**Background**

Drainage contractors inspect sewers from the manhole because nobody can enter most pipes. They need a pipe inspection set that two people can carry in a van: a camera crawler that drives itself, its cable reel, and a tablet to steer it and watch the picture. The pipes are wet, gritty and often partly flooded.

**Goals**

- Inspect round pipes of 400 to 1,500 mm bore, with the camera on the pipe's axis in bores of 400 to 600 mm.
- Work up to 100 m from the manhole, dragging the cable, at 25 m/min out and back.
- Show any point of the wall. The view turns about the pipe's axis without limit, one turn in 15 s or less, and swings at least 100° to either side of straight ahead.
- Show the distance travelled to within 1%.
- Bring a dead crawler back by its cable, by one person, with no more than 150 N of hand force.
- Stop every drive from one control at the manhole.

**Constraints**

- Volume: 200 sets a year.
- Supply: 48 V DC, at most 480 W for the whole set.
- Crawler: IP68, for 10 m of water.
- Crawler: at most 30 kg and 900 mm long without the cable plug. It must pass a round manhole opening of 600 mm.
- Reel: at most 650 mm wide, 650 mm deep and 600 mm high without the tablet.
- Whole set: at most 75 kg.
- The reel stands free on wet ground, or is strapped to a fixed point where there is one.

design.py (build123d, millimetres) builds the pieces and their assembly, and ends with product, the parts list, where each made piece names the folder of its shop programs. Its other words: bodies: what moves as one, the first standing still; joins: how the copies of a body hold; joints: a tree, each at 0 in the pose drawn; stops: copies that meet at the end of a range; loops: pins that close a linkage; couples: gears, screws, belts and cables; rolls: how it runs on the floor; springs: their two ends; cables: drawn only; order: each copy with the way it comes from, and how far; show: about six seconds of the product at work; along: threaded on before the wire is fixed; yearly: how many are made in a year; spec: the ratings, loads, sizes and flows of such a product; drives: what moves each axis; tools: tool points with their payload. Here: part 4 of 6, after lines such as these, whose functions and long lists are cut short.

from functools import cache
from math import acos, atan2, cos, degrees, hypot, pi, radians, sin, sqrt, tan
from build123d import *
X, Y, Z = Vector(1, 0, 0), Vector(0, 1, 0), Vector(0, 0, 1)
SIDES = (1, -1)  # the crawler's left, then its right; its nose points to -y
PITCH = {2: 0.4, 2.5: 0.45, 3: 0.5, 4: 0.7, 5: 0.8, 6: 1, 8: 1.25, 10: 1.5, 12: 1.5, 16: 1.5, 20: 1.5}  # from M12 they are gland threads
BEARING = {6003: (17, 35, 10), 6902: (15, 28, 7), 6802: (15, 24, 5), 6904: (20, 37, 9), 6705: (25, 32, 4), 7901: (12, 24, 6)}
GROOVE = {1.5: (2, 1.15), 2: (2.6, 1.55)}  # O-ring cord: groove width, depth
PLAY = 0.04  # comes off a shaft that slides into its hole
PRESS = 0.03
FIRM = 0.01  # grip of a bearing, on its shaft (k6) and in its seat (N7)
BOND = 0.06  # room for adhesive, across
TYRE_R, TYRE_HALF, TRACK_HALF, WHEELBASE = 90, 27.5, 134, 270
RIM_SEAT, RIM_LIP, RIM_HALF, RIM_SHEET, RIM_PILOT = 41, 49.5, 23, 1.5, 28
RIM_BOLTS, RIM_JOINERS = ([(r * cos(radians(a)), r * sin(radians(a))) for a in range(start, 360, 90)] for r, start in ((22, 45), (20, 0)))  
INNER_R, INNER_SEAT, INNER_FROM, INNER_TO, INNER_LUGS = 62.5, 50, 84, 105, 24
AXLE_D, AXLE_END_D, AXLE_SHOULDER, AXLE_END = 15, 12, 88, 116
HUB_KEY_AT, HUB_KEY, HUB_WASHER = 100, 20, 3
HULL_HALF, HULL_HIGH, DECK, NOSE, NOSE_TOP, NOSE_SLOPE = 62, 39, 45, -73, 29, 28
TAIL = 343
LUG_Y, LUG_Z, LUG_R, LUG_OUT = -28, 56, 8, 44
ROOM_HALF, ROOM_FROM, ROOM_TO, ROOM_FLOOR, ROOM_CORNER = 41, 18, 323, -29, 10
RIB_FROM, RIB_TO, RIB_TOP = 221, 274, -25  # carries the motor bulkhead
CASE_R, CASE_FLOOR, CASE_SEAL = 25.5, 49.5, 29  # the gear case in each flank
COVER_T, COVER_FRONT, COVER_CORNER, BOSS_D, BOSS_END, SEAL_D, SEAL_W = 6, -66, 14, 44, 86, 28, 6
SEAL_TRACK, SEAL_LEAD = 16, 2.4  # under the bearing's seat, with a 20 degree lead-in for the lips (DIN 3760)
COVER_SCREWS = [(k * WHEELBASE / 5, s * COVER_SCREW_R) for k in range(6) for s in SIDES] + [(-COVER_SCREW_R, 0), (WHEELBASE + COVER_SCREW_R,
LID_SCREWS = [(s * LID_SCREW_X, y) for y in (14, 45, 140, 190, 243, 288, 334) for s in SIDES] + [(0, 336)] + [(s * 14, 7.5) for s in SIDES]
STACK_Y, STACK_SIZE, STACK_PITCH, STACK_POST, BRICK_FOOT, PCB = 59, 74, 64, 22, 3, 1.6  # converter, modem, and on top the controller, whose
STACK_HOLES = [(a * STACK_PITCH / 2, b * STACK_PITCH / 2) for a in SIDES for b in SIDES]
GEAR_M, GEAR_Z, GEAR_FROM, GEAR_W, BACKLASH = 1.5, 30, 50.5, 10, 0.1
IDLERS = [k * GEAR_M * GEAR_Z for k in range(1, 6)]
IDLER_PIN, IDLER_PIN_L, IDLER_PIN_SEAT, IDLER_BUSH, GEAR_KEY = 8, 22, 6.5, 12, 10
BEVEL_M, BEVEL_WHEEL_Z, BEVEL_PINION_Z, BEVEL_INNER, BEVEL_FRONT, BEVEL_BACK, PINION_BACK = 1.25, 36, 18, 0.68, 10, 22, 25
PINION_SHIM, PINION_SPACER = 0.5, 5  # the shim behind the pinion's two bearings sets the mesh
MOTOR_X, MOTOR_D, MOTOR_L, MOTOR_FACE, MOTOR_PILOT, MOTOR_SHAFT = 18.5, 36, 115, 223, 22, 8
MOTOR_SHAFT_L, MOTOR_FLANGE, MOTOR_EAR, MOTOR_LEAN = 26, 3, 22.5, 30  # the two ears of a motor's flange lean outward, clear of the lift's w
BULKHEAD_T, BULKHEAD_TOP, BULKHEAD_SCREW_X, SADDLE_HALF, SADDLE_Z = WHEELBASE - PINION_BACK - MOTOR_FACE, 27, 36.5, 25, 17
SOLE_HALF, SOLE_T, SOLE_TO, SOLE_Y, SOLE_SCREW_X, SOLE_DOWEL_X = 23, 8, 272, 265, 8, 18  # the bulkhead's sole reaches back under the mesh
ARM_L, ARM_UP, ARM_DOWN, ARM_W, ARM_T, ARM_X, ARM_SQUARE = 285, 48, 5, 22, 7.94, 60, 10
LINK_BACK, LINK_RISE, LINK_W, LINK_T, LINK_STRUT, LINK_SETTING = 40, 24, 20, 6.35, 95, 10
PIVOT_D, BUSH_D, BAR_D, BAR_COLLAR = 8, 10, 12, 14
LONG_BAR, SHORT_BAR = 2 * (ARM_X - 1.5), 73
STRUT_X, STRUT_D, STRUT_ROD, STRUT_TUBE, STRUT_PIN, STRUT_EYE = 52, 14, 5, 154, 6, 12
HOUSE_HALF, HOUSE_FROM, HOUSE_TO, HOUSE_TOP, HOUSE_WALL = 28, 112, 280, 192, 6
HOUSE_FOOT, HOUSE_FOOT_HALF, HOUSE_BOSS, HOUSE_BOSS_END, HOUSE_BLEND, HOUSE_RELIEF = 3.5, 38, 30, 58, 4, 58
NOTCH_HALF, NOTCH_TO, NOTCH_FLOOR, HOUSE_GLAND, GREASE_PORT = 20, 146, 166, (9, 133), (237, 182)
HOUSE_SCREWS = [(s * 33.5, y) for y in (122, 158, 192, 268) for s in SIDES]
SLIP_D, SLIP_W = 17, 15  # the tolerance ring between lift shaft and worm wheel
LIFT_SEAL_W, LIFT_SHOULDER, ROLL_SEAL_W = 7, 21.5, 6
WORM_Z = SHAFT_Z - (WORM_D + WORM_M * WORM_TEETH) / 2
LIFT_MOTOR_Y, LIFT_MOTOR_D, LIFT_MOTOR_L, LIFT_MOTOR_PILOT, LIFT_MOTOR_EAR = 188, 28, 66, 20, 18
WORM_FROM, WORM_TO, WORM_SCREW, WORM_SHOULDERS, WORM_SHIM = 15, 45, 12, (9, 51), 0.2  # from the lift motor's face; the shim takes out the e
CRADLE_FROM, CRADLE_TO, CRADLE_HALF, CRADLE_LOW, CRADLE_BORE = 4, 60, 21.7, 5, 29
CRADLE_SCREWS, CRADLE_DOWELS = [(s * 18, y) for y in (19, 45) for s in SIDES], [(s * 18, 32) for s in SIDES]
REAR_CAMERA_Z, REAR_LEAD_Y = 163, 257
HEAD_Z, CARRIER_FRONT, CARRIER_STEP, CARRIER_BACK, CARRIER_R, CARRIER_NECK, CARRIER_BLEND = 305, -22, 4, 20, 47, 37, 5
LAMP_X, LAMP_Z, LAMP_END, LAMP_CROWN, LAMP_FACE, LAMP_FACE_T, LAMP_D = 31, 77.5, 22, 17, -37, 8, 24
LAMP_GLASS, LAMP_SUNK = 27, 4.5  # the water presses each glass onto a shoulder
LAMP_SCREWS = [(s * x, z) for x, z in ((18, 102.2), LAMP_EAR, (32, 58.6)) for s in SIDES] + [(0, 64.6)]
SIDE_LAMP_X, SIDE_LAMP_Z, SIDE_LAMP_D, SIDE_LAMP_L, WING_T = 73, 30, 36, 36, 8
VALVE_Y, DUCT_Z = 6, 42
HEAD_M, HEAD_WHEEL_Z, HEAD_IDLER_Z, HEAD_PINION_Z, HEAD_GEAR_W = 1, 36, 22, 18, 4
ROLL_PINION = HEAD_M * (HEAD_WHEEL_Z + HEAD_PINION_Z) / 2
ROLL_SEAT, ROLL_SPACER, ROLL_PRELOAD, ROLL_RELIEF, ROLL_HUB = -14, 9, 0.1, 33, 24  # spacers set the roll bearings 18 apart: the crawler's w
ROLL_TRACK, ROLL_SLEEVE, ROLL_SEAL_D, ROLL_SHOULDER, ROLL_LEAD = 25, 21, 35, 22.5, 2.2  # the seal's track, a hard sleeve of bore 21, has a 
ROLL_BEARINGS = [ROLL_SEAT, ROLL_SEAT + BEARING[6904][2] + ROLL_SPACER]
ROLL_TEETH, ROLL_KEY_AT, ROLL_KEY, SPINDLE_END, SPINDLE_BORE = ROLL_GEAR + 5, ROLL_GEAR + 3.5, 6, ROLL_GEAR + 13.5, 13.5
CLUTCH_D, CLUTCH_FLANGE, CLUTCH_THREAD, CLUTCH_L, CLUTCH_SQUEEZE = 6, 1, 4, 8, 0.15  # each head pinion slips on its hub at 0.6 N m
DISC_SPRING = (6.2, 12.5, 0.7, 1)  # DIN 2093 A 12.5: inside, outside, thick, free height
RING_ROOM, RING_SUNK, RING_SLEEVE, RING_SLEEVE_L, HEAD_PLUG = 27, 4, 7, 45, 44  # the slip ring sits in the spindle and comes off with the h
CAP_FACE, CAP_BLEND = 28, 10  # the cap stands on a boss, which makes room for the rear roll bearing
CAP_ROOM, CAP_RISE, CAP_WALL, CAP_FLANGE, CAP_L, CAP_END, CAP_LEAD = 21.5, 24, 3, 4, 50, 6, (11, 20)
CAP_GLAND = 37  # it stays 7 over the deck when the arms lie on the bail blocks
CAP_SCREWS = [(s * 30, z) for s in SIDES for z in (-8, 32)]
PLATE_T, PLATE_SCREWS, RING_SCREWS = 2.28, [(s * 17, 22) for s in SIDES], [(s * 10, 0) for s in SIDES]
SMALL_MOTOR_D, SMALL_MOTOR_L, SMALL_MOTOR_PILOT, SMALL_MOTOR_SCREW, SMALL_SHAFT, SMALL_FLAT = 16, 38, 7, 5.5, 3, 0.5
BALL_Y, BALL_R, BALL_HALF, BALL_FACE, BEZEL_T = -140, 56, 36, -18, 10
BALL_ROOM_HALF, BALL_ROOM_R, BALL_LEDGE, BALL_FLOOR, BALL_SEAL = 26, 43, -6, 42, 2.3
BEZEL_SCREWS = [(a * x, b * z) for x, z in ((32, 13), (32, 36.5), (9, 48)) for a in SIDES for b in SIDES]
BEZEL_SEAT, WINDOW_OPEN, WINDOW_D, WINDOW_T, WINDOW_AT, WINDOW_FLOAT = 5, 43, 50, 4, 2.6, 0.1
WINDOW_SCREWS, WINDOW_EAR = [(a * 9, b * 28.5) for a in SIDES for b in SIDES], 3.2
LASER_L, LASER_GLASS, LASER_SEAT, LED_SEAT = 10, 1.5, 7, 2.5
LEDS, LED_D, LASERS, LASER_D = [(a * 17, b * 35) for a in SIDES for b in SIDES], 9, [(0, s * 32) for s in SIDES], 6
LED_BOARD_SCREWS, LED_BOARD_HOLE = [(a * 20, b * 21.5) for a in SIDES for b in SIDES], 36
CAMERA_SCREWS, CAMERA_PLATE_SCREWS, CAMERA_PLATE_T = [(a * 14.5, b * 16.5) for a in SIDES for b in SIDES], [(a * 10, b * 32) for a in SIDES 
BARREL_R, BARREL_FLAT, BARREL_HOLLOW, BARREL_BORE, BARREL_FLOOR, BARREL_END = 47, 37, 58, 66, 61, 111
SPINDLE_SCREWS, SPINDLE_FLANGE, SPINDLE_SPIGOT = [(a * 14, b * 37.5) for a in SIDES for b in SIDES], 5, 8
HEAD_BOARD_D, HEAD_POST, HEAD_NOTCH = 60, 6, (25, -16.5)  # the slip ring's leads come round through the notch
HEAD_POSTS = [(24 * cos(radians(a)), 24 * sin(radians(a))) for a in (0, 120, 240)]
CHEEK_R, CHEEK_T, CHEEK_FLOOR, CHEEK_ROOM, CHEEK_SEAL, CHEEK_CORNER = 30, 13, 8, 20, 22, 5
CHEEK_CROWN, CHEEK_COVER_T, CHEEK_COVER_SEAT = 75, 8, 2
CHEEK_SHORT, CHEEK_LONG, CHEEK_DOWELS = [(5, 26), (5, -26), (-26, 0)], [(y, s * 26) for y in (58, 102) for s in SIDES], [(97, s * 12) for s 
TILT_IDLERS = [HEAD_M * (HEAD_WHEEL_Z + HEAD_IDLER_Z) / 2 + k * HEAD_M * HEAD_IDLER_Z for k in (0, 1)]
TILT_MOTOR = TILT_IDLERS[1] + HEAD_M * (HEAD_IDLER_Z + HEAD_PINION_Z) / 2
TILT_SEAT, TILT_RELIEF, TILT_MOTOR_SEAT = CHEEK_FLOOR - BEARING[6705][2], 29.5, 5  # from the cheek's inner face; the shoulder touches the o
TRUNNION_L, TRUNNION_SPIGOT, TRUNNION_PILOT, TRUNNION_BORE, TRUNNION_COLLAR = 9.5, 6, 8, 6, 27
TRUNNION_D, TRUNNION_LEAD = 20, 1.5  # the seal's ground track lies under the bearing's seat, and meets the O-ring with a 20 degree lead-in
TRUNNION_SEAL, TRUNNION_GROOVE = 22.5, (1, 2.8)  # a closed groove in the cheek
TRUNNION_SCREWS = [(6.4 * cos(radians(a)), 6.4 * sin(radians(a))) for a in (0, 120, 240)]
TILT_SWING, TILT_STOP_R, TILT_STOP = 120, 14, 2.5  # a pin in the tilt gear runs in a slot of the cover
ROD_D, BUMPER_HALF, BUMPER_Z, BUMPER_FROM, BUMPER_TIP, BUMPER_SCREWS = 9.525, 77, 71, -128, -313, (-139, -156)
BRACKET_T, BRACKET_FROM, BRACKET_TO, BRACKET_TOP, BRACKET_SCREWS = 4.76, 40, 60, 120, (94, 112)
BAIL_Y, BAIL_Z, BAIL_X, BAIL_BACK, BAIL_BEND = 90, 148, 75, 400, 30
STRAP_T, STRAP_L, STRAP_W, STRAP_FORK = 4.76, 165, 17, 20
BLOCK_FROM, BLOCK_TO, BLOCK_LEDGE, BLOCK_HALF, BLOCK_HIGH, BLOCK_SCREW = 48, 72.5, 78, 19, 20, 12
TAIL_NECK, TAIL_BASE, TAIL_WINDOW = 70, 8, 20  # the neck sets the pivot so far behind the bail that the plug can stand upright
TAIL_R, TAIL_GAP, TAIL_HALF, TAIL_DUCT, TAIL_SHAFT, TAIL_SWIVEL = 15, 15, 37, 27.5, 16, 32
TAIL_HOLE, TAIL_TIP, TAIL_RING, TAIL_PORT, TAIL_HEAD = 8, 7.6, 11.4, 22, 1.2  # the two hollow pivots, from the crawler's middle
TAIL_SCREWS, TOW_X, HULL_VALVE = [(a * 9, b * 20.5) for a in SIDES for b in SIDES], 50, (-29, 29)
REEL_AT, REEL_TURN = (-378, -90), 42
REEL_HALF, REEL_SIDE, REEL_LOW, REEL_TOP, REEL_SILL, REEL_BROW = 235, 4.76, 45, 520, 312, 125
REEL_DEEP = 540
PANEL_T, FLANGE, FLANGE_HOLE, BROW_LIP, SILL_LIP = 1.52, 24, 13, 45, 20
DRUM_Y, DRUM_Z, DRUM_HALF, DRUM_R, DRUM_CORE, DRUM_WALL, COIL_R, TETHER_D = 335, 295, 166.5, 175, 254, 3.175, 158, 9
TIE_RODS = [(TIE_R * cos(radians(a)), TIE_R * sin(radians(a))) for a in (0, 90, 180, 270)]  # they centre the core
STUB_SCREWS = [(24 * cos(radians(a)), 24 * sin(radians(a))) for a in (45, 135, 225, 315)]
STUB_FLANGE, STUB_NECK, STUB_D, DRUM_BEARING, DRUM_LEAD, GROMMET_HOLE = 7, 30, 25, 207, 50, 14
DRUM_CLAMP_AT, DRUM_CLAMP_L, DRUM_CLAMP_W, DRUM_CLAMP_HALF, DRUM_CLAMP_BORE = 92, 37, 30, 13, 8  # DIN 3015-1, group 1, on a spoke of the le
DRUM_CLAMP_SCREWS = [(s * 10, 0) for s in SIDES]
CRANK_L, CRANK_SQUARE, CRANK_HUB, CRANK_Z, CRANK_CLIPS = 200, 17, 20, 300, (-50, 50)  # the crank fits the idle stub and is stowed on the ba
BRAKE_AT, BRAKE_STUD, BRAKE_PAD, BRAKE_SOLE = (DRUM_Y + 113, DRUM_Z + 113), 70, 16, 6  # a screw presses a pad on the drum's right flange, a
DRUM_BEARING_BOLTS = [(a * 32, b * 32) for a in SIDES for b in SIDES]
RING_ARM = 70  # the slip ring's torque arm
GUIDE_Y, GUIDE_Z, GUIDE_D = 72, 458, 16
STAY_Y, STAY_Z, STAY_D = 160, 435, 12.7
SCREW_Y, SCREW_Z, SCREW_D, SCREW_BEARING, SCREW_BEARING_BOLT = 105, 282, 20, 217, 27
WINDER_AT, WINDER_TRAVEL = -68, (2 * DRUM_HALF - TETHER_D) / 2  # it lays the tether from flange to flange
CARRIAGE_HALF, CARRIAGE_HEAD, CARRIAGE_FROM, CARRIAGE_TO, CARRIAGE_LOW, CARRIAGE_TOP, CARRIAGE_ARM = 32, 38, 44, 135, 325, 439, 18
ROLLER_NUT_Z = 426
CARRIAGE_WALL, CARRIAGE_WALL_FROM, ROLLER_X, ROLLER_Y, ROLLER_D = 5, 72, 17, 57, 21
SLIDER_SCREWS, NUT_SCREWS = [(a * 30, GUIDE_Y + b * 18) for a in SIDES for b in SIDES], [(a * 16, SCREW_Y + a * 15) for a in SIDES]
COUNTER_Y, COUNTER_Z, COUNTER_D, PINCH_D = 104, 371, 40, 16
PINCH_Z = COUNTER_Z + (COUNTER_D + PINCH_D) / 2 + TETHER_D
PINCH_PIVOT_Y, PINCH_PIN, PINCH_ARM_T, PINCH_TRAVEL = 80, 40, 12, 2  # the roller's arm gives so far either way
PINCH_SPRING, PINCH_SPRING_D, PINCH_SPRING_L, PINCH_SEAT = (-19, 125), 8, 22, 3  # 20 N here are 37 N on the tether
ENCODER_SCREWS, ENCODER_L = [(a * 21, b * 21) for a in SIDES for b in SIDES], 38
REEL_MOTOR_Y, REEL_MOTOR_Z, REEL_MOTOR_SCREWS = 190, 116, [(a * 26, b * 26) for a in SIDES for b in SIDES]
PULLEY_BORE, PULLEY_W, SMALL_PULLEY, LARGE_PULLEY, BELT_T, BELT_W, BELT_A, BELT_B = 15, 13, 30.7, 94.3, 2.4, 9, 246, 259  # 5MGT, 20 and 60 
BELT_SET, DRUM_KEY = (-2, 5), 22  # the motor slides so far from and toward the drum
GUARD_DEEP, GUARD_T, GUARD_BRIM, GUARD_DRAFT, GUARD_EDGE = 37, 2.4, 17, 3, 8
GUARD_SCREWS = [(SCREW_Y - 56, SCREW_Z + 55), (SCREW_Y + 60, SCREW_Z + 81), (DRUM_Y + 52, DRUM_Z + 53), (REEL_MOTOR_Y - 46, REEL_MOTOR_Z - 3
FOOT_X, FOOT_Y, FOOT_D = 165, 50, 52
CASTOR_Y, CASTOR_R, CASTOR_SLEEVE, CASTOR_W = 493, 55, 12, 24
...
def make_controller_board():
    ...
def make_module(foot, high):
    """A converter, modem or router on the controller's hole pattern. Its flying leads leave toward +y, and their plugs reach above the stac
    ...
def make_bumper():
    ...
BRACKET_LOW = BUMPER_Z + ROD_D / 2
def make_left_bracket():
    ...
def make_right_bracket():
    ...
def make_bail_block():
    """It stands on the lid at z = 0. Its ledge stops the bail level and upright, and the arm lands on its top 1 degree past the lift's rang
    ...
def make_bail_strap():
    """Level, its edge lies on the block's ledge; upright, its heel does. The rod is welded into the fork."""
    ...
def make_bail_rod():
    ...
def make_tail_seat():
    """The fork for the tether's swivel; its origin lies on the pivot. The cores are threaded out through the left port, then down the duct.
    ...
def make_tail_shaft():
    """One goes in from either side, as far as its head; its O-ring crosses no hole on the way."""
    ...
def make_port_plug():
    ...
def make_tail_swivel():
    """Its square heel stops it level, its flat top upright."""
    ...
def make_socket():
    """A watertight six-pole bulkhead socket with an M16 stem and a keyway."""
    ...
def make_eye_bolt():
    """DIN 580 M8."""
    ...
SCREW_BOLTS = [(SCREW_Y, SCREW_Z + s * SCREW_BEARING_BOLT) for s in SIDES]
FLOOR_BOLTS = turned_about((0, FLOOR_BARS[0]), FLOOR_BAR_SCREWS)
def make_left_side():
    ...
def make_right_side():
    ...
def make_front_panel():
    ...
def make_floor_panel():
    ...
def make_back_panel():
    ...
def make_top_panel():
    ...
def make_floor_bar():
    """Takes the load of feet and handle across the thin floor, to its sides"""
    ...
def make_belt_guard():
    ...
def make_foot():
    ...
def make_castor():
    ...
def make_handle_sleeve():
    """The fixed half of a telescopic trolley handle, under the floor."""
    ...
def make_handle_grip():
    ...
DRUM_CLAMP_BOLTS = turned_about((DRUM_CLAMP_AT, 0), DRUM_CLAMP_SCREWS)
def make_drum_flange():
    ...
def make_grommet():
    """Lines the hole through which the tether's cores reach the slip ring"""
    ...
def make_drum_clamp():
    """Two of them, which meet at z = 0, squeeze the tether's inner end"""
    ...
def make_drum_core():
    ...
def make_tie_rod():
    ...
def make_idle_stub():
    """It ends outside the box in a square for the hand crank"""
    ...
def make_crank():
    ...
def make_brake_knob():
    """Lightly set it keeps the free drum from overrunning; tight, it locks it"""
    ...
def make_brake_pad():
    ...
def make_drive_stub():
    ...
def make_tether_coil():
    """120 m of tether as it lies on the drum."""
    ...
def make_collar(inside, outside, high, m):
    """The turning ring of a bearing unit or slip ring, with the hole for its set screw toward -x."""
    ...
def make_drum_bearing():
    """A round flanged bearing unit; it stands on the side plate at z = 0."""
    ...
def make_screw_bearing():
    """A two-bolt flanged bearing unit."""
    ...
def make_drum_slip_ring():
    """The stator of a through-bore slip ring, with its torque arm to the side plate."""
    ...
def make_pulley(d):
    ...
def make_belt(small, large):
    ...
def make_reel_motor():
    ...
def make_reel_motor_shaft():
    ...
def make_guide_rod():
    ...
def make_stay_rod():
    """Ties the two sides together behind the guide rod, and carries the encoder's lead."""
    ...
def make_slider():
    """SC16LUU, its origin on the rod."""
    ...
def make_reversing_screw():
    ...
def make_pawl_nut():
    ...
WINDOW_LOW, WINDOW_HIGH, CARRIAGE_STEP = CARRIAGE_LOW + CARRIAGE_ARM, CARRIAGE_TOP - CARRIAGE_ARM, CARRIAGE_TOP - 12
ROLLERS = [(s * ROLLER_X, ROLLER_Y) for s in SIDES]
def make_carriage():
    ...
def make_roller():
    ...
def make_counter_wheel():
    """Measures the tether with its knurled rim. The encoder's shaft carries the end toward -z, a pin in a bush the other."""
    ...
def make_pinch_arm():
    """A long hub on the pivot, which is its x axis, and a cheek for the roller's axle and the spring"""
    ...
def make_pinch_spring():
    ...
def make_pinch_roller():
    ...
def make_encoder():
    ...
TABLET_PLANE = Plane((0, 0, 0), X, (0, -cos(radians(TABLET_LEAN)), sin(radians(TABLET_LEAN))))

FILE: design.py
def tablet_screen():
    return TABLET_PLANE * rounded((8 - TABLET_W / 2, TABLET_W / 2 - 8), (11, TABLET_H - 5), 5)


@cache
def make_tablet():
    """It stands on z = 0, on the foot of its own case."""
    with BuildPart() as tablet:
        extrude(TABLET_PLANE * rounded((-TABLET_W / 2, TABLET_W / 2), (3, TABLET_H + 3), 12), -TABLET_T)
        extrude(tablet_screen(), -1, mode=Mode.SUBTRACT)
        extrude(TABLET_PLANE * disc(0, TABLET_H - 1, TABLET_LENS / 2), -1, mode=Mode.SUBTRACT)  # front camera
        block((-100, 100), (2, 95), (0, 3))
        with BuildSketch(mode=Mode.PRIVATE) as prop:
            Polygon((91, 2), (95, 2), (31, 113), (27, 113), align=None)
        prism(prop.sketch, X, -100, 100)
    return tablet.part


@cache
def make_screen():
    with BuildPart() as screen:
        extrude(tablet_screen(), -1)
    return screen.part


# ================================================================ places in the assembly
def up(z, flip=False):
    """A shift along z, with or without turning over."""
    return Location((0, 0, z), (180 * flip, 0, 0))


HULL = Location((0, 0, TYRE_R))
WHEEL_NAMES = ["left front wheel", "left rear wheel", "right front wheel", "right rear wheel"]
WHEEL_SPOTS = [(s, y) for s in SIDES for y in (0, WHEELBASE)]
WHEELS = [at((0, y, TYRE_R), X * s, Z) for s, y in WHEEL_SPOTS]
IDLER_PLACES = [at((0, y, TYRE_R), X * s, Z) * Rotation(0, 0, 180 / GEAR_Z * (1 - k % 2)) for s in SIDES for k, y in enumerate(IDLERS)]
MOTORS = [at((s * MOTOR_X, MOTOR_FACE, TYRE_R), Y, Z) for s in SIDES]
MOTOR_CASES = [m * Rotation(0, 0, s * MOTOR_LEAN) for m, s in zip(MOTORS, SIDES)]
PINIONS = [m * up(WHEELBASE - MOTOR_FACE, True) for m in MOTORS]
PINION_BEARINGS = [p * up(PINION_BACK + k * (BEARING[6902][2] + PINION_SPACER)) for p in PINIONS for k in (0, 1)]
REEL = Location((*REEL_AT, 0), (0, 0, REEL_TURN))
BOX = REEL * at((0, REEL_DEEP - PANEL_T, HOOD_Z), -Y, X)
HOOD = BOX * up(HOOD_GAP)
STACKS = [HULL * Location((0, STACK_Y, ROOM_FLOOR)), BOX * Location((*REEL_STACK, 1.5), (0, 0, -90))]
STACK_LEVELS = [0, BRICK_FOOT + STACK_POST, BRICK_FOOT + 2 * STACK_POST + PCB]
LIFT = at(ARM_FOOT, X, ARM_WAY)
WORM = at((0, LIFT_MOTOR_Y, WORM_Z), Y, Z)
WORM_BEARINGS = [WORM * up(WORM_SHOULDERS[0], True), WORM * up(WORM_SHOULDERS[1])]
LINK_X = LUG_OUT - LINK_T
STRUTS = [at(STRUT_FOOT + X * s * STRUT_X, STRUT_WAY, X * s) for s in SIDES]
CARRIER, BALL, ROLL = Location(HEAD_AXIS), Location(BALL_AT), at(HEAD_AXIS, Y, Z)
ROLL_MOTOR = at(HEAD_AXIS + (0, CAP_FACE + PLATE_T, ROLL_PINION), -Y, Z)
MOTOR_PLATE = at(HEAD_AXIS + Y * (CAP_FACE + PLATE_T), -Y, X)
LAMP_PLANE, BEZEL = at(HEAD_AXIS + Y * LAMP_JOINT, -Y, X), at(BALL_AT + Y * BALL_FACE, -Y, X)
SPOTS = [LAMP_PLANE * Location((s * LAMP_X, LAMP_Z, LAMP_FACE_T - LAMP_SUNK)) for s in SIDES] + [at(HEAD_AXIS + (x, CARRIER_STEP - SIDE_LAMP_L + LAMP_SUNK, z), -Y) for x, z in SIDE_LAMPS]
CHEEKS = [at(BALL_AT + X * s * BARREL_FLAT, X * s, Y) for s in SIDES]
TRUNNIONS = [at(BALL_AT + X * s * BALL_HALF, X * s, Y) for s in SIDES]
TILT_PLANE = TRUNNIONS[0] * Location((0, 0, TRUNNION_L))
HEAD_MOTORS = [ROLL_MOTOR, CHEEKS[0] * Location((TILT_MOTOR, 0, 0))]
CLUTCHES = [ROLL_MOTOR * up(CAP_FACE + PLATE_T - ROLL_TEETH - HEAD_GEAR_W), TILT_PLANE * Location((TILT_MOTOR, 0, 0))]
SLIP_RING = ROLL * up(RING_SEAT, True)
CAMERA = at(BALL_AT + Y * BALL_LEDGE, -Y, X)
HEAD_BOARD = at(BALL_AT + Y * (BARREL_END - SPINDLE_SPIGOT), -Y, Z)
BAILS = [at((s * BAIL_X - STRAP_T / 2, BAIL_Y, BAIL_Z), X, Y) for s in SIDES]
TAIL_ENDS = [at(TAIL_PIVOT, X * s, Y) for s in SIDES]
DRUM_ENDS = [REEL * at((0, DRUM_Y, DRUM_Z), X * s, Z) for s in SIDES]  # right, left
DRUM = DRUM_ENDS[0]
DRUM_CLAMP = DRUM_ENDS[1] * Location((DRUM_CLAMP_AT, 0, DRUM_HALF - DRUM_CLAMP_HALF))
BRAKE = REEL * at((DRUM_OUT + PITCH[10], *BRAKE_AT), X)  # one turn off
CLIP_PLACES = [REEL * Location((x, REEL_BROW, PARK_Z)) for x in CLIPS] + [REEL * Location((x, REEL_DEEP, CRANK_Z), (0, 0, 180)) for x in CRANK_CLIPS]
SCREW_ENDS = [REEL * at((0, SCREW_Y, SCREW_Z), X * s, Z) for s in SIDES]
REEL_MOTOR = REEL * at((REEL_HALF, REEL_MOTOR_Y, REEL_MOTOR_Z), X, Z)
PULLEYS = [REEL_MOTOR * up(BELT_A - REEL_HALF), DRUM * up(BELT_B), DRUM * up(BELT_A), SCREW_ENDS[0] * up(BELT_B)]
WINDER = REEL * Location((WINDER_AT, 0, 0))
ENCODER = WINDER * at((-CARRIAGE_HALF, COUNTER_Y, COUNTER_Z), X, Y)
PINCH = WINDER * Location((0, PINCH_PIVOT_Y, PINCH_Z))
FERRULES = [(CLAMP_END + (-8, s * 13, 16), Vector(-0.4, 0.3, 1)) for s in SIDES] + [(Vector(LINK_AT) + (-19, 3, 31 + s * 5), Vector(1, -0.15, -0.6)) for s in SIDES]
CLAMP = REEL * at(CLAMP_AT, CLAMP_WAY, CLAMP_WAY.cross(Y))
SHELL = REEL * at((SPRING_TO, PARK_Y, PARK_Z), X, Z)
HALVES = [Location(), Rotation(0, 0, 180)]
TABLET = REEL * Location((*TABLET_AT, REEL_TOP))


def each(frame, spots, way):
    return [frame * at(spot, way) for spot in spots]


def on_reel_side(s, x, y=0, z=0):
    """The plane of the reel's y and z, at s * x."""
    return REEL * at((s * x, y, z), X, Y)


if __name__ == "__main__":
    assembly = Compound(children=[
        HULL * make_hull(),  # Hull-1
        HULL * make_lid(),  # Lid-1
        HULL * up(HULL_HIGH - cord_depth(2)) * make_cord_seal(lid_seal_line, 2),  # Lid seal-1
        *[p * make_sunk_screw(4, 12) for p in each(HULL, on_z(DECK, LID_SCREWS), Z)],  # Lid screw
        *[at((s * HULL_HALF, WHEELBASE / 2, TYRE_R), X * s, Y) * make_side_cover() for s in SIDES],  # Side cover
        *[at((s * (HULL_HALF - cord_depth(2)), 0, TYRE_R), X, Y) * make_cord_seal(case_seal_line, 2) for s in SIDES],  # Cover seal
        *[p * make_button_screw(3, 12) for s in SIDES for p in each(HULL, on_x(s * COVER_OUT, COVER_SCREWS), X * s)],  # Cover screw
        # axles and gear trains
        *[w * make_front_axle() for w in WHEELS[0::2]],  # Front axle
        *[w * make_rear_axle() for w in WHEELS[1::2]],  # Rear axle
        *[w * up(INNER_BEARING) * make_outer_ring(6902) for w in WHEELS],  # Inner axle bearing
        *[w * up(INNER_BEARING) * make_inner_ring(6902) for w in WHEELS],  # Inner axle bearing ring
        *[w * up(OUTER_BEARING) * make_outer_ring(6003) for w in WHEELS],  # Outer axle bearing
        *[w * up(OUTER_BEARING) * make_inner_ring(6003) for w in WHEELS],  # Outer axle bearing ring
        *[w * up(BOSS_END - SEAL_W, inward) * make_lip_seal(SEAL_TRACK, SEAL_D, SEAL_W) for inward in (True, False) for w in WHEELS],  # Axle seal
        *[w * up(GEAR_FROM) * make_axle_gear() for w in WHEELS],  # Axle gear
        *[w * key_place(AXLE_D, 5, GEAR_FROM + GEAR_W / 2 - 0.5) * make_key(5, GEAR_KEY) for w in WHEELS],  # Gear key
        *[p * up(GEAR_FROM) * make_idler_gear() for p in IDLER_PLACES],  # Idler gear
        *[p * up(CASE_FLOOR + 0.25) * make_ring(IDLER_PIN + 0.05, IDLER_BUSH + PRESS, 12) for p in IDLER_PLACES],  # Idler bush
        *[p * up(CASE_FLOOR - IDLER_PIN_SEAT + 0.5) * make_dowel(IDLER_PIN, IDLER_PIN_L) for p in IDLER_PLACES],  # Idler pin
        *[w * up(MOTOR_X) * make_bevel_wheel() for w in WHEELS[1::2]],  # Bevel wheel
        *[w * up(CLIP_AT) * make_e_clip() for w in WHEELS[1::2]],  # Bevel clip
        HULL * make_bulkhead(),  # Bulkhead-1
        *[p * make_cap_screw(4, 60) for p in each(HULL, on_z(BULKHEAD_TOP, BULKHEAD_SCREWS), Z)],  # Bulkhead screw
        *[p * make_cap_screw(4, 16) for p in each(HULL, on_z(RIB_TOP + SOLE_T, SOLE_SCREWS), Z)],  # Sole screw
        *[p * make_dowel(4, 16) for p in each(HULL, on_z(RIB_TOP - 7.5, SOLE_DOWELS), Z)],  # Sole dowel
        *[m * make_gearmotor(MOTOR_D, MOTOR_L, MOTOR_PILOT, MOTOR_SHAFT, tuple(MOTOR_EARS), 4, 4.5) for m in MOTOR_CASES],  # Drive motor
        *[m * make_motor_shaft(MOTOR_SHAFT, MOTOR_SHAFT_L, 1) for m in MOTORS],  # Drive motor shaft
        *[p * make_cap_screw(4, 12) for m in MOTOR_CASES for p in each(m, on_z(-MOTOR_FLANGE, MOTOR_EARS), -Z)],  # Drive motor screw
        *[p * make_bevel_pinion() for p in PINIONS],  # Bevel pinion
        *[p * make_outer_ring(6902) for p in PINION_BEARINGS],  # Pinion bearing
        *[p * make_inner_ring(6902) for p in PINION_BEARINGS],  # Pinion bearing ring
        *[p * up(PINION_BACK + BEARING[6902][2]) * make_ring(25, 27.9, PINION_SPACER) for p in PINIONS],  # Pinion spacer
        *[p * up(PINION_BACK + PINION_SHANK) * make_ring(20.1, 27.9, PINION_SHIM) for p in PINIONS],  # Pinion shim
        # wheels
        *[w * make_wheel_hub() for w in WHEELS],  # Wheel hub
        *[w * key_place(AXLE_END_D, 4, HUB_KEY_AT) * make_key(4, HUB_KEY) for w in WHEELS],  # Hub key
        *[w * up(AXLE_END + 1) * make_ring(6.4, 17, HUB_WASHER) for w in WHEELS],  # Hub washer
        *[w * up(AXLE_END + 1 + HUB_WASHER) * make_cap_screw(6, 12) for w in WHEELS],  # Hub screw
        *[w * up(INNER_FROM) * make_solid_tyre() for w in WHEELS],  # Solid tyre
        *[w * up(TRACK_HALF) * make_rim() for w in WHEELS],  # Rim
        *[w * up(TRACK_HALF) * make_tyre() for w in WHEELS],  # Tyre
        *[w * up(TRACK_HALF) * make_inner_tube() for w in WHEELS],  # Inner tube
        *[w * up(TRACK_HALF) * make_valve() for w in WHEELS],  # Tyre valve
        *[p * make_hex_bolt(6, 16) for w in WHEELS for p in each(w, on_z(TRACK_HALF + RIM_SHEET, RIM_BOLTS), Z)],  # Rim bolt
        *[p * make_hex_bolt(5, 10) for w in WHEELS for p in each(w, on_z(HUB_FACE, RIM_JOINERS), -Z)],  # Rim joiner
        *[p * make_nut(5) for w in WHEELS for p in each(w, on_z(TRACK_HALF + RIM_SHEET, RIM_JOINERS), Z)],  # Rim nut
        # converter, modem and controller, in the hull and in the reel
        *[f * make_module(BRICK_FOOT, 17) for f in STACKS],  # Converter
        *[p * make_post(STACK_POST) for f in STACKS for z in STACK_LEVELS[1:] for p in each(f, on_z(z - STACK_POST, STACK_HOLES), Z)],  # Board post
        *[f * up(STACK_LEVELS[2]) * make_controller_board() for f in STACKS],  # Controller board
        STACKS[0] * up(STACK_LEVELS[1]) * make_module(PCB, 11),  # Modem-1
        STACKS[1] * up(STACK_LEVELS[1]) * make_module(PCB, 15),  # Router-1
        *[p * make_cap_screw(3, 6) for f in STACKS for p in each(f, on_z(STACK_LEVELS[2] + PCB, STACK_HOLES), Z)],  # Module screw
        # lift housing
        Location(ARM_FOOT) * make_lift_housing(),  # Lift housing-1
        up(DECK_Z - cord_depth(2)) * make_cord_seal(well_seal_line, 2),  # Housing seal-1
        *[at(p) * make_button_screw(4, 10) for p in on_z(DECK_Z + HOUSE_FOOT, HOUSE_SCREWS)],  # Housing screw
        at((*HOUSE_GLAND, NOTCH_FLOOR)) * make_gland(),  # Gland-1
        at((0, HOUSE_TO, REAR_CAMERA_Z), Y) * make_rear_camera(),  # Rear camera-1
        at((HOUSE_HALF, *GREASE_PORT), X) * make_button_screw(5, 8),  # Grease screw-1
        Location((0, LIFT_MOTOR_Y, WORM_Z)) * make_worm_cradle(),  # Worm cradle-1
        *[at((x, LIFT_MOTOR_Y + y, WORM_Z - CRADLE_LOW), -Z) * make_cap_screw(4, 30) for x, y in CRADLE_SCREWS],  # Cradle screw
        *[at((x, LIFT_MOTOR_Y + y, DECK_Z - 4.5)) * make_dowel(4, 10) for x, y in CRADLE_DOWELS],  # Cradle dowel
        WORM * make_worm_cap(),  # Worm cap-1
        WORM * make_gearmotor(LIFT_MOTOR_D, LIFT_MOTOR_L, LIFT_MOTOR_PILOT, 6, tuple(LIFT_MOTOR_EARS), 3, 3.6),  # Lift motor-1
        WORM * make_motor_shaft(6, 14.5, 0.5),  # Lift motor shaft-1
        *[p * make_cap_screw(3, 16) for p in each(WORM, on_z(-MOTOR_FLANGE, LIFT_MOTOR_EARS), -Z)],  # Lift motor screw
        WORM * make_worm(),  # Worm-1
        WORM * at((6.5, 0, WORM_SCREW), X) * make_set_screw(4, 4),  # Worm screw-1
        *[p * make_angular_ring(7901, True) for p in WORM_BEARINGS],  # Worm bearing
        *[p * make_angular_ring(7901, False) for p in WORM_BEARINGS],  # Worm bearing ring
        WORM_BEARINGS[1] * up(BEARING[7901][2]) * make_ring(17.1, 23.9, WORM_SHIM),  # Worm shim-1
        LIFT * make_lift_shaft(),  # Lift shaft-1
        LIFT * make_worm_wheel(),  # Worm wheel-1
        LIFT * up(-SLIP_W / 2) * make_tolerance_ring(),  # Tolerance ring-1
        *[at(ARM_FOOT + X * s * LIFT_BEARING, X * s) * make_outer_ring(6802) for s in SIDES],  # Lift bearing
        *[at(ARM_FOOT + X * s * LIFT_BEARING, X * s) * make_inner_ring(6802) for s in SIDES],  # Lift bearing ring
        *[at(ARM_FOOT + X * s * (HOUSE_BOSS_END - LIFT_SEAL_W), X * s) * make_twin_seal(15, 24, LIFT_SEAL_W) for s in SIDES],  # Lift seal
        *[at(ARM_FOOT + X * s * (HOUSE_BOSS_END + 0.2), X * s) * make_ring(15.3, 29, 1.5) for s in SIDES],  # Thrust washer
        # arms, links and gas springs
        *[LIFT * up(z) * make_lift_arm() for z in (ARM_X, -ARM_X - ARM_T)],  # Lift arm
        *[at(ARM_FOOT + X * s * (ARM_X + ARM_T), X * s) * make_ring(5.3, 15, 1.2) for s in SIDES],  # Arm washer
        *[at(ARM_FOOT + X * s * (ARM_X + ARM_T + 1.2), X * s) * make_button_screw(5, 12) for s in SIDES],  # Arm screw
        *[at(LINK_FOOT + X * x, X, ARM_WAY) * make_lift_link() for x in (LINK_X, -LUG_OUT)],  # Lift link
        at(ARM_HEAD, X) * make_long_pivot_bar(),  # Long pivot bar-1
        *[at(p, X) * make_short_pivot_bar() for p in (LINK_FOOT, LINK_HEAD)],  # Short pivot bar
        *[at(p + X * s * x, X * s) * make_flanged_bush(PIVOT_D + 0.03, BUSH_D + PLAY, 6, 15) for p, x in ((ARM_HEAD, ARM_X), (LINK_FOOT, LINK_X), (LINK_HEAD, LINK_X)) for s in SIDES],  # Pivot bush
        *[at(ARM_HEAD + X * s * LONG_BAR / 2, X * s) * make_shoulder_screw(PIVOT_D, 10) for s in SIDES],  # Arm pivot
        *[at(p + X * s * SHORT_BAR / 2, X * s) * make_shoulder_screw(PIVOT_D, 8) for p in (LINK_FOOT, LINK_HEAD) for s in SIDES],  # Link pivot
        *[p * make_gas_spring_tube() for p in STRUTS],  # Gas spring
        *[p * make_gas_spring_rod() for p in STRUTS],  # Gas spring rod
        *[at(p + X * s * LUG_OUT, X * s) * make_shoulder_screw(STRUT_PIN, STRUT_EYE) for p in (STRUT_FOOT, STRUT_HEAD) for s in SIDES],  # Spring pivot
        *[at(STRUT_HEAD + X * s * LINK_X, -X * s) * make_nut(5, thin=True) for s in SIDES],  # Pivot nut
        # carrier and lamps
        CARRIER * make_carrier(),  # Carrier-1
        LAMP_PLANE * make_lamp_face(),  # Lamp face-1
        LAMP_PLANE * up(-cord_depth(1.5)) * make_cord_seal(lamp_seal_line, 1.5),  # Lamp seal-1
        *[p * make_cap_screw(2.5, 12) for p in each(LAMP_PLANE, on_z(LAMP_FACE_T - 1.4, LAMP_SCREWS), Z)],  # Lamp face screw
        *[p * make_led_spot() for p in SPOTS],  # LED spot
        *[p * make_glass(LAMP_GLASS - 0.1, 2) for p in SPOTS],  # Lamp glass
        *[p * make_side_lamp() for p in each(CARRIER, on_y(CARRIER_STEP, SIDE_LAMPS), -Y)],  # Side lamp
        *[p * make_nut(10, thin=True) for p in each(CARRIER, on_y(CARRIER_STEP + WING_T, SIDE_LAMPS), Y)],  # Side lamp nut
        CARRIER * at((0, VALVE_Y, LAMP_TOP - 1.2)) * make_fill_valve(),  # Fill valve-1
        CARRIER * Location((0, CAP_FACE, 0)) * make_carrier_cap(),  # Carrier cap-1
        CARRIER * at((0, CAP_FACE - cord_depth(1.5), 0), -Y, X) * make_cord_seal(cap_seal_line, 1.5),  # Cap seal-1
        *[p * make_button_screw(3, 10) for p in each(CARRIER, on_y(CAP_FACE + CAP_FLANGE, CAP_SCREWS), Y)],  # Cap screw
        CARRIER * at((0, CAP_FACE + CAP_L, CAP_GLAND), Y) * make_gland(),  # Gland-2
        *[CARRIER * at((s * (CAP_ROOM + CAP_WALL), CAP_FACE + CAP_LEAD[0], CAP_LEAD[1]), X * s) * make_small_gland() for s in SIDES],  # Small gland
        MOTOR_PLATE * make_motor_plate(),  # Motor plate-1
        *[p * make_cap_screw(2.5, 8) for p in each(MOTOR_PLATE, on_z(0, PLATE_SCREWS), -Z)],  # Plate screw
        SLIP_RING * make_head_slip_ring(),  # Head slip ring-1
        SLIP_RING * make_head_slip_rotor(),  # Head slip rotor-1

        ROLL * up(RING_SEAT + 23) * make_ring(4.9, RING_SLEEVE + 0.2, RING_SLEEVE_L),  # Rotor sleeve-1
        ROLL * up(HEAD_PLUG) * make_head_plug(),  # Head plug-1
        *[p * make_cap_screw(2, 5) for p in each(SLIP_RING, on_z(1.7, RING_SCREWS), Z)],  # Slip ring screw
        *[p * make_gearmotor(SMALL_MOTOR_D, SMALL_MOTOR_L, SMALL_MOTOR_PILOT, SMALL_SHAFT, ((0, SMALL_MOTOR_SCREW), (0, -SMALL_MOTOR_SCREW)), 2) for p in HEAD_MOTORS],  # Head motor
        *[p * make_motor_shaft(SMALL_SHAFT, 15, SMALL_FLAT) for p in HEAD_MOTORS],  # Head motor shaft
        *[p * make_cap_screw(2, 5) for p in each(ROLL_MOTOR, [(0, s * SMALL_MOTOR_SCREW, PLATE_T) for s in SIDES], Z)],  # Roll motor screw
        *[p * make_cap_screw(2, 8) for p in each(CHEEKS[0], on_z(TILT_MOTOR_SEAT, TILT_MOTOR_SCREWS), Z)],  # Tilt motor screw
        *[p * Rotation(0, 0, 180 / HEAD_PINION_Z) * make_head_pinion() for p in CLUTCHES],  # Head pinion
        *[p * make_clutch_hub() for p in CLUTCHES],  # Clutch hub
        *[p * up(HEAD_GEAR_W) * make_disc_spring() for p in CLUTCHES],  # Disc spring
        *[p * up(HEAD_GEAR_W + DISC_SPRING[3] - CLUTCH_SQUEEZE) * make_nut(CLUTCH_D, thin=True) for p in CLUTCHES],  # Clutch nut
        *[ROLL * up(y) * make_outer_ring(6904) for y in ROLL_BEARINGS],  # Roll bearing
        *[ROLL * up(y) * make_inner_ring(6904) for y in ROLL_BEARINGS],  # Roll bearing ring
        ROLL * up(ROLL_BEARINGS[1] - ROLL_SPACER) * make_outer_spacer(),  # Outer spacer-1
        ROLL * up(ROLL_BEARINGS[1] - ROLL_SPACER) * make_inner_spacer(),  # Inner spacer-1
        ROLL * up(CARRIER_FRONT) * make_twin_seal(ROLL_TRACK, ROLL_SEAL_D, ROLL_SEAL_W),  # Roll seal-1
        # fork
        ROLL * make_spindle(),  # Spindle-1
        ROLL * up(SPINDLE_FACE + SPINDLE_FLANGE) * make_seal_sleeve(),  # Seal sleeve-1
        ROLL * make_roll_gear(),  # Roll gear-1
        ROLL * key_place(BEARING[6904][0], 3, ROLL_KEY_AT) * make_key(3, ROLL_KEY),  # Roll key-1
        ROLL * up(ROLL_TEETH + HEAD_GEAR_W) * make_lock_nut(),  # Lock nut-1
        ROLL * up(SPINDLE_FACE - SPINDLE_SPIGOT / 2) * make_o_ring(63, 2),  # Spindle seal-1
        *[p * make_sunk_screw(3, 12) for p in each(BALL, on_y(BARREL_END + SPINDLE_FLANGE, SPINDLE_SCREWS), Y)],  # Spindle screw
        *[p * make_post(HEAD_POST) for p in each(HEAD_BOARD, on_z(0, HEAD_POSTS), Z)],  # Head post
        HEAD_BOARD * up(HEAD_POST) * make_head_board(),  # Head board-1
        *[p * make_cap_screw(3, 5) for p in each(HEAD_BOARD, on_z(HEAD_POST + PCB, HEAD_POSTS), Z)],  # Head board screw
        BALL * make_barrel(),  # Barrel-1
        *[c * make_cheek() for c in CHEEKS],  # Cheek
        *[c * Location((TILT_MOTOR, 0, -cord_depth(1.5))) * make_o_ring(20, 1.5) for c in CHEEKS],  # Barrel seal
        *[p * make_dowel(3, 8) for c in CHEEKS for p in each(c, on_z(-3.5, CHEEK_DOWELS), Z)],  # Cheek dowel
        *[c * up(CHEEK_T) * make_cheek_cover() for c in CHEEKS],  # Cheek cover
        *[c * up(CHEEK_T - cord_depth(1.5)) * make_cord_seal(cheek_seal_line, 1.5) for c in CHEEKS],  # Cheek seal
        *[p * make_cap_screw(2.5, 8) for c in CHEEKS for p in each(c, on_z(CHEEK_T + CHEEK_COVER_SEAT, CHEEK_SHORT), Z)],  # Short cheek screw
        *[p * make_cap_screw(2.5, 20) for c in CHEEKS for p in each(c, on_z(CHEEK_T + CHEEK_COVER_SEAT, CHEEK_LONG), Z)],  # Long cheek screw
        *[c * up(TILT_SEAT) * make_outer_ring(6705) for c in CHEEKS],  # Tilt bearing
        *[c * up(TILT_SEAT) * make_inner_ring(6705) for c in CHEEKS],  # Tilt bearing ring
        *[c * up(sum(TRUNNION_GROOVE) / 2) * make_o_ring(TRUNNION_D, 1.5) for c in CHEEKS],  # Trunnion seal
        *[CHEEKS[0] * Location((x, 0, CHEEK_FLOOR - 4.5)) * make_dowel(4, 10) for x in TILT_IDLERS],  # Tilt pin
        *[TILT_PLANE * Location((x, 0, 0), (0, 0, 180 / HEAD_IDLER_Z * (1 - k))) * make_tilt_idler() for k, x in enumerate(TILT_IDLERS)],  # Tilt idler
        # camera ball
        BALL * make_camera_ball(),  # Camera ball-1
        *[t * make_trunnion() for t in TRUNNIONS],  # Trunnion
        *[t * up(GROOVE[1.5][0] / 2 - TRUNNION_SPIGOT) * make_o_ring(17.5, 1.5) for t in TRUNNIONS],  # Ball seal
        TRUNNIONS[1] * up(TRUNNION_L + 1.5, True) * make_flanged_bush(4, TRUNNION_BORE - BOND, 16, 8),  # Cable bush-1
        TILT_PLANE * make_tilt_gear(),  # Tilt gear-1
        TILT_PLANE * Location((-TILT_STOP_R, 0, 0.5)) * make_dowel(TILT_STOP, 6),  # Tilt stop-1
        *[p * make_cap_screw(2.5, 25) for p in each(TILT_PLANE, on_z(HEAD_GEAR_W, TRUNNION_SCREWS), Z)],  # Tilt gear screw
        *[p * make_cap_screw(2.5, 20) for p in each(TRUNNIONS[1], on_z(TRUNNION_L, TRUNNION_SCREWS), Z)],  # Trunnion screw
        CAMERA * make_camera_plate(),  # Camera plate-1
        CAMERA * make_camera_block(),  # Camera-1
        *[p * make_cap_screw(2, 5) for p in each(CAMERA, on_z(CAMERA_PLATE_T, CAMERA_SCREWS), Z)],  # Camera screw
        *[p * make_cap_screw(2.5, 8) for p in each(CAMERA, on_z(CAMERA_PLATE_T, CAMERA_PLATE_SCREWS), Z)],  # Camera plate screw
        BEZEL * make_bezel(),  # Bezel-1
        BEZEL * up(-cord_depth(1.5)) * make_cord_seal(ball_seal_line, 1.5),  # Bezel seal-1
        *[p * make_cap_screw(2.5, 10) for p in each(BEZEL, on_z(BEZEL_SEAT, BEZEL_SCREWS), Z)],  # Bezel screw
        BEZEL * up(WINDOW_BACK) * make_glass(WINDOW_D, WINDOW_T),  # Window-1
        BEZEL * up(WINDOW_BACK + GROOVE[1.5][0] / 2) * make_o_ring(WINDOW_D, 1.5),  # Window seal-1
        BEZEL * make_window_ring(),  # Window ring-1
        *[p * make_cap_screw(2, 5) for p in each(BEZEL, on_z(2.1, WINDOW_SCREWS), -Z)],  # Window screw
        BEZEL * up(-PCB) * make_led_board(),  # LED board-1
        *[p * make_cap_screw(2.5, 6) for p in each(BEZEL, on_z(-PCB, LED_BOARD_SCREWS), -Z)],  # LED board screw
        *[p * make_led_lens() for p in each(BEZEL, on_z(LED_SEAT, LEDS), Z)],  # LED lens
        *[p * make_dowel(LASER_D - BOND, LASER_L) for p in each(BEZEL, on_z(LASER_SEAT - LASER_L, LASERS), Z)],  # Laser
        *[p * make_glass(LASER_D - BOND, LASER_GLASS) for p in each(BEZEL, on_z(BEZEL_T - LASER_GLASS - 0.3, LASERS), Z)],  # Laser glass
        # bumper, bail and tail
        up(BUMPER_Z) * make_bumper(),  # Bumper-1
        Location() * make_left_bracket(),  # Left bracket-1
        Location() * make_right_bracket(),  # Right bracket-1
        *[at((s * BRACKET_X, NOSE - BRACKET_T, z), -Y) * make_button_screw(5, 12) for s in SIDES for z in BRACKET_SCREWS],  # Bracket screw
        *[at((s * BUMPER_HALF, y, BRACKET_LOW + BRACKET_T)) * make_button_screw(4, 12) for s in SIDES for y in BUMPER_SCREWS],  # Bumper screw
        *[at((0, BAIL_Y, DECK_Z), Z, X * s) * make_bail_block() for s in SIDES],  # Bail block
        *[at(p) * make_cap_screw(4, 25) for p in on_z(DECK_Z + 13, BAIL_SCREWS)],  # Bail block screw
        *[at((s * BLOCK_TO, BAIL_Y, BAIL_Z), X * s) * make_shoulder_screw(PIVOT_D, 5) for s in SIDES],  # Bail pivot
        *[p * make_bail_strap() for p in BAILS],  # Bail strap
        up(BAIL_Z) * make_bail_rod(),  # Bail rod-1
        Location(TAIL_PIVOT) * make_tail_seat(),  # Tail seat-1
        HULL * at((TAIL_DUCT, TAIL + cord_depth(1.5), 0), Y) * make_o_ring(10, 1.5),  # Tail seal-1
        *[p * make_cap_screw(4, 16) for p in each(HULL, on_y(TAIL + TAIL_BASE, TAIL_SCREWS), Y)],  # Tail screw
        *[e * make_tail_shaft() for e in TAIL_ENDS],  # Tail shaft
        TAIL_ENDS[0] * up(TAIL_PORT + TAIL_HEAD, True) * make_flanged_bush(6.5, TAIL_HOLE - BOND, 16, 10),  # Tail bush-1
        *[e * up(TAIL_HALF) * make_port_plug() for e in TAIL_ENDS],  # Port plug
        *[e * up(TAIL_RING) * make_o_ring(12.8, 2) for e in TAIL_ENDS],  # Swivel seal
        Location(TAIL_PIVOT) * make_tail_swivel(),  # Tail swivel-1
        at(TAIL_PIVOT + Y * TAIL_SWIVEL, Y, Z) * make_socket(),  # Tail socket-1
        *[HULL * at((s * TOW_X, TAIL, 0), Y, Z) * make_eye_bolt() for s in SIDES],  # Tow eye
        HULL * at(on_y(TAIL, [HULL_VALVE])[0], Y) * make_fill_valve(),  # Fill valve-2
        # reel: box
        on_reel_side(-1, REEL_OUT) * make_left_side(),  # Left side-1
        on_reel_side(1, REEL_HALF) * make_right_side(),  # Right side-1
        REEL * PANEL_PLANE["front"].location * make_front_panel(),  # Front panel-1
        REEL * PANEL_PLANE["floor"].location * make_floor_panel(),  # Floor panel-1
        REEL * PANEL_PLANE["back"].location * make_back_panel(),  # Back panel-1
        REEL * PANEL_PLANE["top"].location * make_top_panel(),  # Top panel-1
        *[REEL * at(p + X * s * (REEL_HALF - PANEL_T), -X * s) * make_clinch_nut(4) for s in SIDES for p in PANEL_SCREWS],  # Panel nut
        *[REEL * at(p + X * s * REEL_OUT, X * s) * make_button_screw(4, 10) for s in SIDES for p in PANEL_SCREWS],  # Panel screw
        *[REEL * at((s * FOOT_X, FOOT_Y, REEL_LOW)) * make_foot() for s in SIDES],  # Foot
        *[REEL * Location((0, y, REEL_LOW + PANEL_T)) * make_floor_bar() for y in FLOOR_BARS],  # Floor bar
        *[p * make_button_screw(5, 12) for p in each(REEL, on_z(REEL_LOW, FLOOR_BOLTS), -Z)],  # Floor bar screw
        *[REEL * at((s * FOOT_X, FOOT_Y, REEL_LOW + PANEL_T + FLOOR_BAR_T)) * make_button_screw(8, 25) for s in SIDES],  # Foot screw
        *[REEL * at((s * (REEL_OUT + 0.3), CASTOR_Y, CASTOR_R), X * s) * make_castor() for s in SIDES],  # Castor
        *[REEL * at((s * REEL_OUT, CASTOR_Y, CASTOR_R), X * s) * make_ring(8.2, CASTOR_SLEEVE, CASTOR_W) for s in SIDES],  # Castor sleeve
        *[REEL * at((s * (REEL_OUT + CASTOR_W), CASTOR_Y, CASTOR_R), X * s) * make_ring(8.4, 16, 1.6) for s in SIDES],  # Castor washer
        *[REEL * at((s * (REEL_OUT + CASTOR_W + 1.6), CASTOR_Y, CASTOR_R), X * s) * make_button_screw(8, 40) for s in SIDES],  # Castor bolt
        *[REEL * at((s * REEL_HALF, CASTOR_Y, CASTOR_R), -X * s) * make_nut(8) for s in SIDES],  # Castor nut
        REEL * make_handle_sleeve(),  # Handle sleeve-1
        REEL * make_handle_grip(),  # Handle grip-1
        *[p * make_button_screw(5, 20) for p in each(REEL, on_z(REEL_LOW + PANEL_T + FLOOR_BAR_T, HANDLE_SCREWS), Z)],  # Handle screw
        # reel: drum and drive
        *[e * up(DRUM_HALF) * make_drum_flange() for e in DRUM_ENDS],  # Drum flange
        DRUM * make_drum_core(),  # Drum core-1
        DRUM_ENDS[1] * at((DRUM_LEAD, 0, DRUM_HALF)) * make_grommet(),  # Grommet-1
        *[DRUM_CLAMP * Rotation(angle, 0, 0) * make_drum_clamp() for angle in (0, 180)],  # Drum clamp
        *[p * make_cap_screw(6, 40) for p in each(DRUM_CLAMP, on_z(-DRUM_CLAMP_HALF, DRUM_CLAMP_SCREWS), -Z)],  # Drum clamp screw
        *[p * make_nut(6) for p in each(DRUM_ENDS[1], on_z(DRUM_OUT, DRUM_CLAMP_BOLTS), Z)],  # Drum clamp nut
        *[p * make_tie_rod() for p in each(DRUM, on_z(DRUM_OUT + 11, TIE_RODS), Z)],  # Tie rod
        *[p * make_nut(8) for e in DRUM_ENDS for p in each(e, on_z(DRUM_OUT, TIE_RODS), Z)],  # Tie nut
        DRUM_ENDS[0] * make_drive_stub(),  # Drive stub-1
        DRUM_ENDS[1] * make_idle_stub(),  # Idle stub-1
        *[p * make_cap_screw(6, 12) for e in DRUM_ENDS for p in each(e, on_z(DRUM_HALF, STUB_SCREWS), -Z)],  # Stub screw
        DRUM * make_tether_coil(),  # Tether coil-1
        *[e * up(REEL_HALF, True) * make_drum_bearing() for e in DRUM_ENDS],  # Drum bearing
        *[e * up(DRUM_BEARING) * make_collar(STUB_D, 34, 24, 4) for e in DRUM_ENDS],  # Drum bearing ring
        *[e * at((-STUB_D / 2 - 4, 0, DRUM_BEARING + 3.5), -X) * make_set_screw(4, 4) for e in DRUM_ENDS],  # Collar screw
        *[p * make_button_screw(8, 25) for e in DRUM_ENDS for p in each(e, on_z(REEL_OUT, DRUM_BEARING_BOLTS), Z)],  # Drum bearing bolt
        *[p * make_nut(8) for e in DRUM_ENDS for p in each(e, on_z(REEL_HALF - 8, DRUM_BEARING_BOLTS), -Z)],  # Drum bearing nut
        DRUM_ENDS[1] * make_drum_slip_ring(),  # Drum slip ring-1
        DRUM_ENDS[1] * up(DRUM_OUT + STUB_FLANGE + 1) * make_collar(STUB_NECK, 38, 25, 3),  # Drum slip rotor-1
        DRUM_ENDS[1] * at((-STUB_NECK / 2 - 4, 0, DRUM_OUT + STUB_FLANGE + 3.5), -X) * make_set_screw(3, 4),  # Rotor screw-1
        DRUM_ENDS[1] * at((RING_ARM, 0, REEL_OUT)) * make_button_screw(5, 12),  # Torque arm screw-1
        REEL_MOTOR * make_reel_motor(),  # Reel motor-1
        REEL_MOTOR * make_reel_motor_shaft(),  # Reel motor shaft-1
        *[p * make_button_screw(5, 12) for p in each(REEL_MOTOR, on_z(REEL_SIDE, REEL_MOTOR_SCREWS), Z)],  # Reel motor screw
        *[p * make_pulley(SMALL_PULLEY) for p in PULLEYS[:2]],  # Small pulley
        *[p * make_pulley(LARGE_PULLEY) for p in PULLEYS[2:]],  # Large pulley
        *[p * at((-PULLEY_BORE / 2 - 6, 0, PULLEY_W / 2), -X) * make_set_screw(4, 6) for p in PULLEYS],  # Pulley screw
        *[f * key_place(PULLEY_BORE, 5, z + PULLEY_W / 2) * make_key(5, GEAR_KEY) for f, z in ((REEL_MOTOR, BELT_A - REEL_HALF), (SCREW_ENDS[0], BELT_B))],  # Pulley key
        DRUM * key_place(PULLEY_BORE, 5, BELT_B - 1) * make_key(5, DRUM_KEY),  # Drum key-1
        on_reel_side(1, BELT_A) * make_belt((REEL_MOTOR_Y, REEL_MOTOR_Z), (DRUM_Y, DRUM_Z)),  # Drum belt-1
        on_reel_side(1, BELT_B) * make_belt((DRUM_Y, DRUM_Z), (SCREW_Y, SCREW_Z)),  # Winder belt-1
        on_reel_side(1, REEL_OUT) * make_belt_guard(),  # Belt guard-1
        *[p * make_button_screw(4, 16) for p in each(REEL, on_x(REEL_OUT + GUARD_T, GUARD_SCREWS), X)],  # Guard screw
        *[p * make_nut(4) for p in each(REEL, on_x(REEL_HALF, GUARD_SCREWS), -X)],  # Guard nut
        REEL * at((REEL_HALF, *BRAKE_AT), -X) * make_clinch_nut(10),  # Brake nut-1
        BRAKE * up(BRAKE_SOLE + BRAKE_STUD) * make_brake_knob(),  # Brake knob-1
        BRAKE * make_brake_pad(),  # Brake pad-1
        REEL * Location((-CRANK_L / 2, REEL_DEEP + REEL_BROW - PARK_Y, CRANK_Z)) * make_crank(),  # Crank-1
        # reel: level winder
        REEL * at((0, GUIDE_Y, GUIDE_Z), X) * make_guide_rod(),  # Guide rod-1
        *[REEL * at((s * REEL_OUT, GUIDE_Y, GUIDE_Z), X * s) * make_button_screw(6, 16) for s in SIDES],  # Guide screw
        REEL * at((0, STAY_Y, STAY_Z), X) * make_stay_rod(),  # Stay rod-1
        *[REEL * at((s * REEL_OUT, STAY_Y, STAY_Z), X * s) * make_button_screw(6, 16) for s in SIDES],  # Stay screw
        SCREW_ENDS[0] * make_reversing_screw(),  # Reversing screw-1
        *[e * up(REEL_HALF, True) * make_screw_bearing() for e in SCREW_ENDS],  # Screw bearing
        *[e * up(SCREW_BEARING) * make_ring(PULLEY_BORE - FIRM, 21, 15) for e in SCREW_ENDS],  # Screw bearing ring
        *[p * make_button_screw(6, 20) for s in SIDES for p in each(REEL, on_x(s * REEL_OUT, SCREW_BOLTS), X * s)],  # Screw bearing bolt
        *[p * make_nut(6) for s in SIDES for p in each(REEL, on_x(s * (REEL_HALF - 6), SCREW_BOLTS), -X * s)],  # Screw bearing nut
        WINDER * make_carriage(),  # Carriage-1
        WINDER * Location((0, GUIDE_Y, GUIDE_Z)) * make_slider(),  # Slider-1
        *[p * make_button_screw(4, 40) for p in each(WINDER, on_z(GUIDE_Z + 13.5, SLIDER_SCREWS), Z)],  # Slider screw
        WINDER * make_pawl_nut(),  # Pawl nut-1
        *[p * make_cap_screw(5, 70) for p in each(WINDER, on_z(SCREW_Z - 20, NUT_SCREWS), -Z)],  # Pawl nut screw
        *[p * make_roller() for p in each(WINDER, on_z(WINDOW_LOW + 0.4, ROLLERS), Z)],  # Roller
        *[p * make_ring(6.2, 8, WINDOW_HIGH - WINDOW_LOW) for p in each(WINDER, on_z(WINDOW_LOW, ROLLERS), Z)],  # Roller sleeve
        *[p * make_cap_screw(6, 110) for p in each(WINDER, on_z(CARRIAGE_LOW, ROLLERS), -Z)],  # Roller screw
        *[p * make_nut(6) for p in each(WINDER, on_z(ROLLER_NUT_Z, ROLLERS), Z)],  # Roller nut
        ENCODER * make_encoder(),  # Encoder-1
        ENCODER * make_motor_shaft(8, 26, 0.5),  # Encoder shaft-1
        *[p * make_cap_screw(3, 8) for p in each(ENCODER, on_z(-3, ENCODER_SCREWS), -Z)],  # Encoder screw
        ENCODER * up(CARRIAGE_HALF) * make_counter_wheel(),  # Counter wheel-1
        ENCODER * at((9.5, 0, CARRIAGE_HALF - 16), X) * make_set_screw(4, 6),  # Counter wheel screw-1
        ENCODER * up(2 * CARRIAGE_HALF + 1, True) * make_dowel(PIVOT_D, 20),  # Counter pin-1
        ENCODER * up(2 * CARRIAGE_HALF - CARRIAGE_WALL) * make_flanged_bush(PIVOT_D + 0.03, BUSH_D + PLAY, 6, 15),  # Pivot bush-7
        PINCH * make_pinch_arm(),  # Pinch arm-1
        WINDER * at((*PINCH_SPRING, PINCH_Z + PINCH_SEAT)) * make_pinch_spring(),  # Pinch spring-1
        WINDER * at((*PINCH_SPRING, CARRIAGE_TOP)) * make_set_screw(10, 6),  # Pinch screw-1
        WINDER * at((CARRIAGE_HALF - CARRIAGE_WALL - 0.25, COUNTER_Y, PINCH_Z), -X) * make_pinch_roller(),  # Pinch roller-1
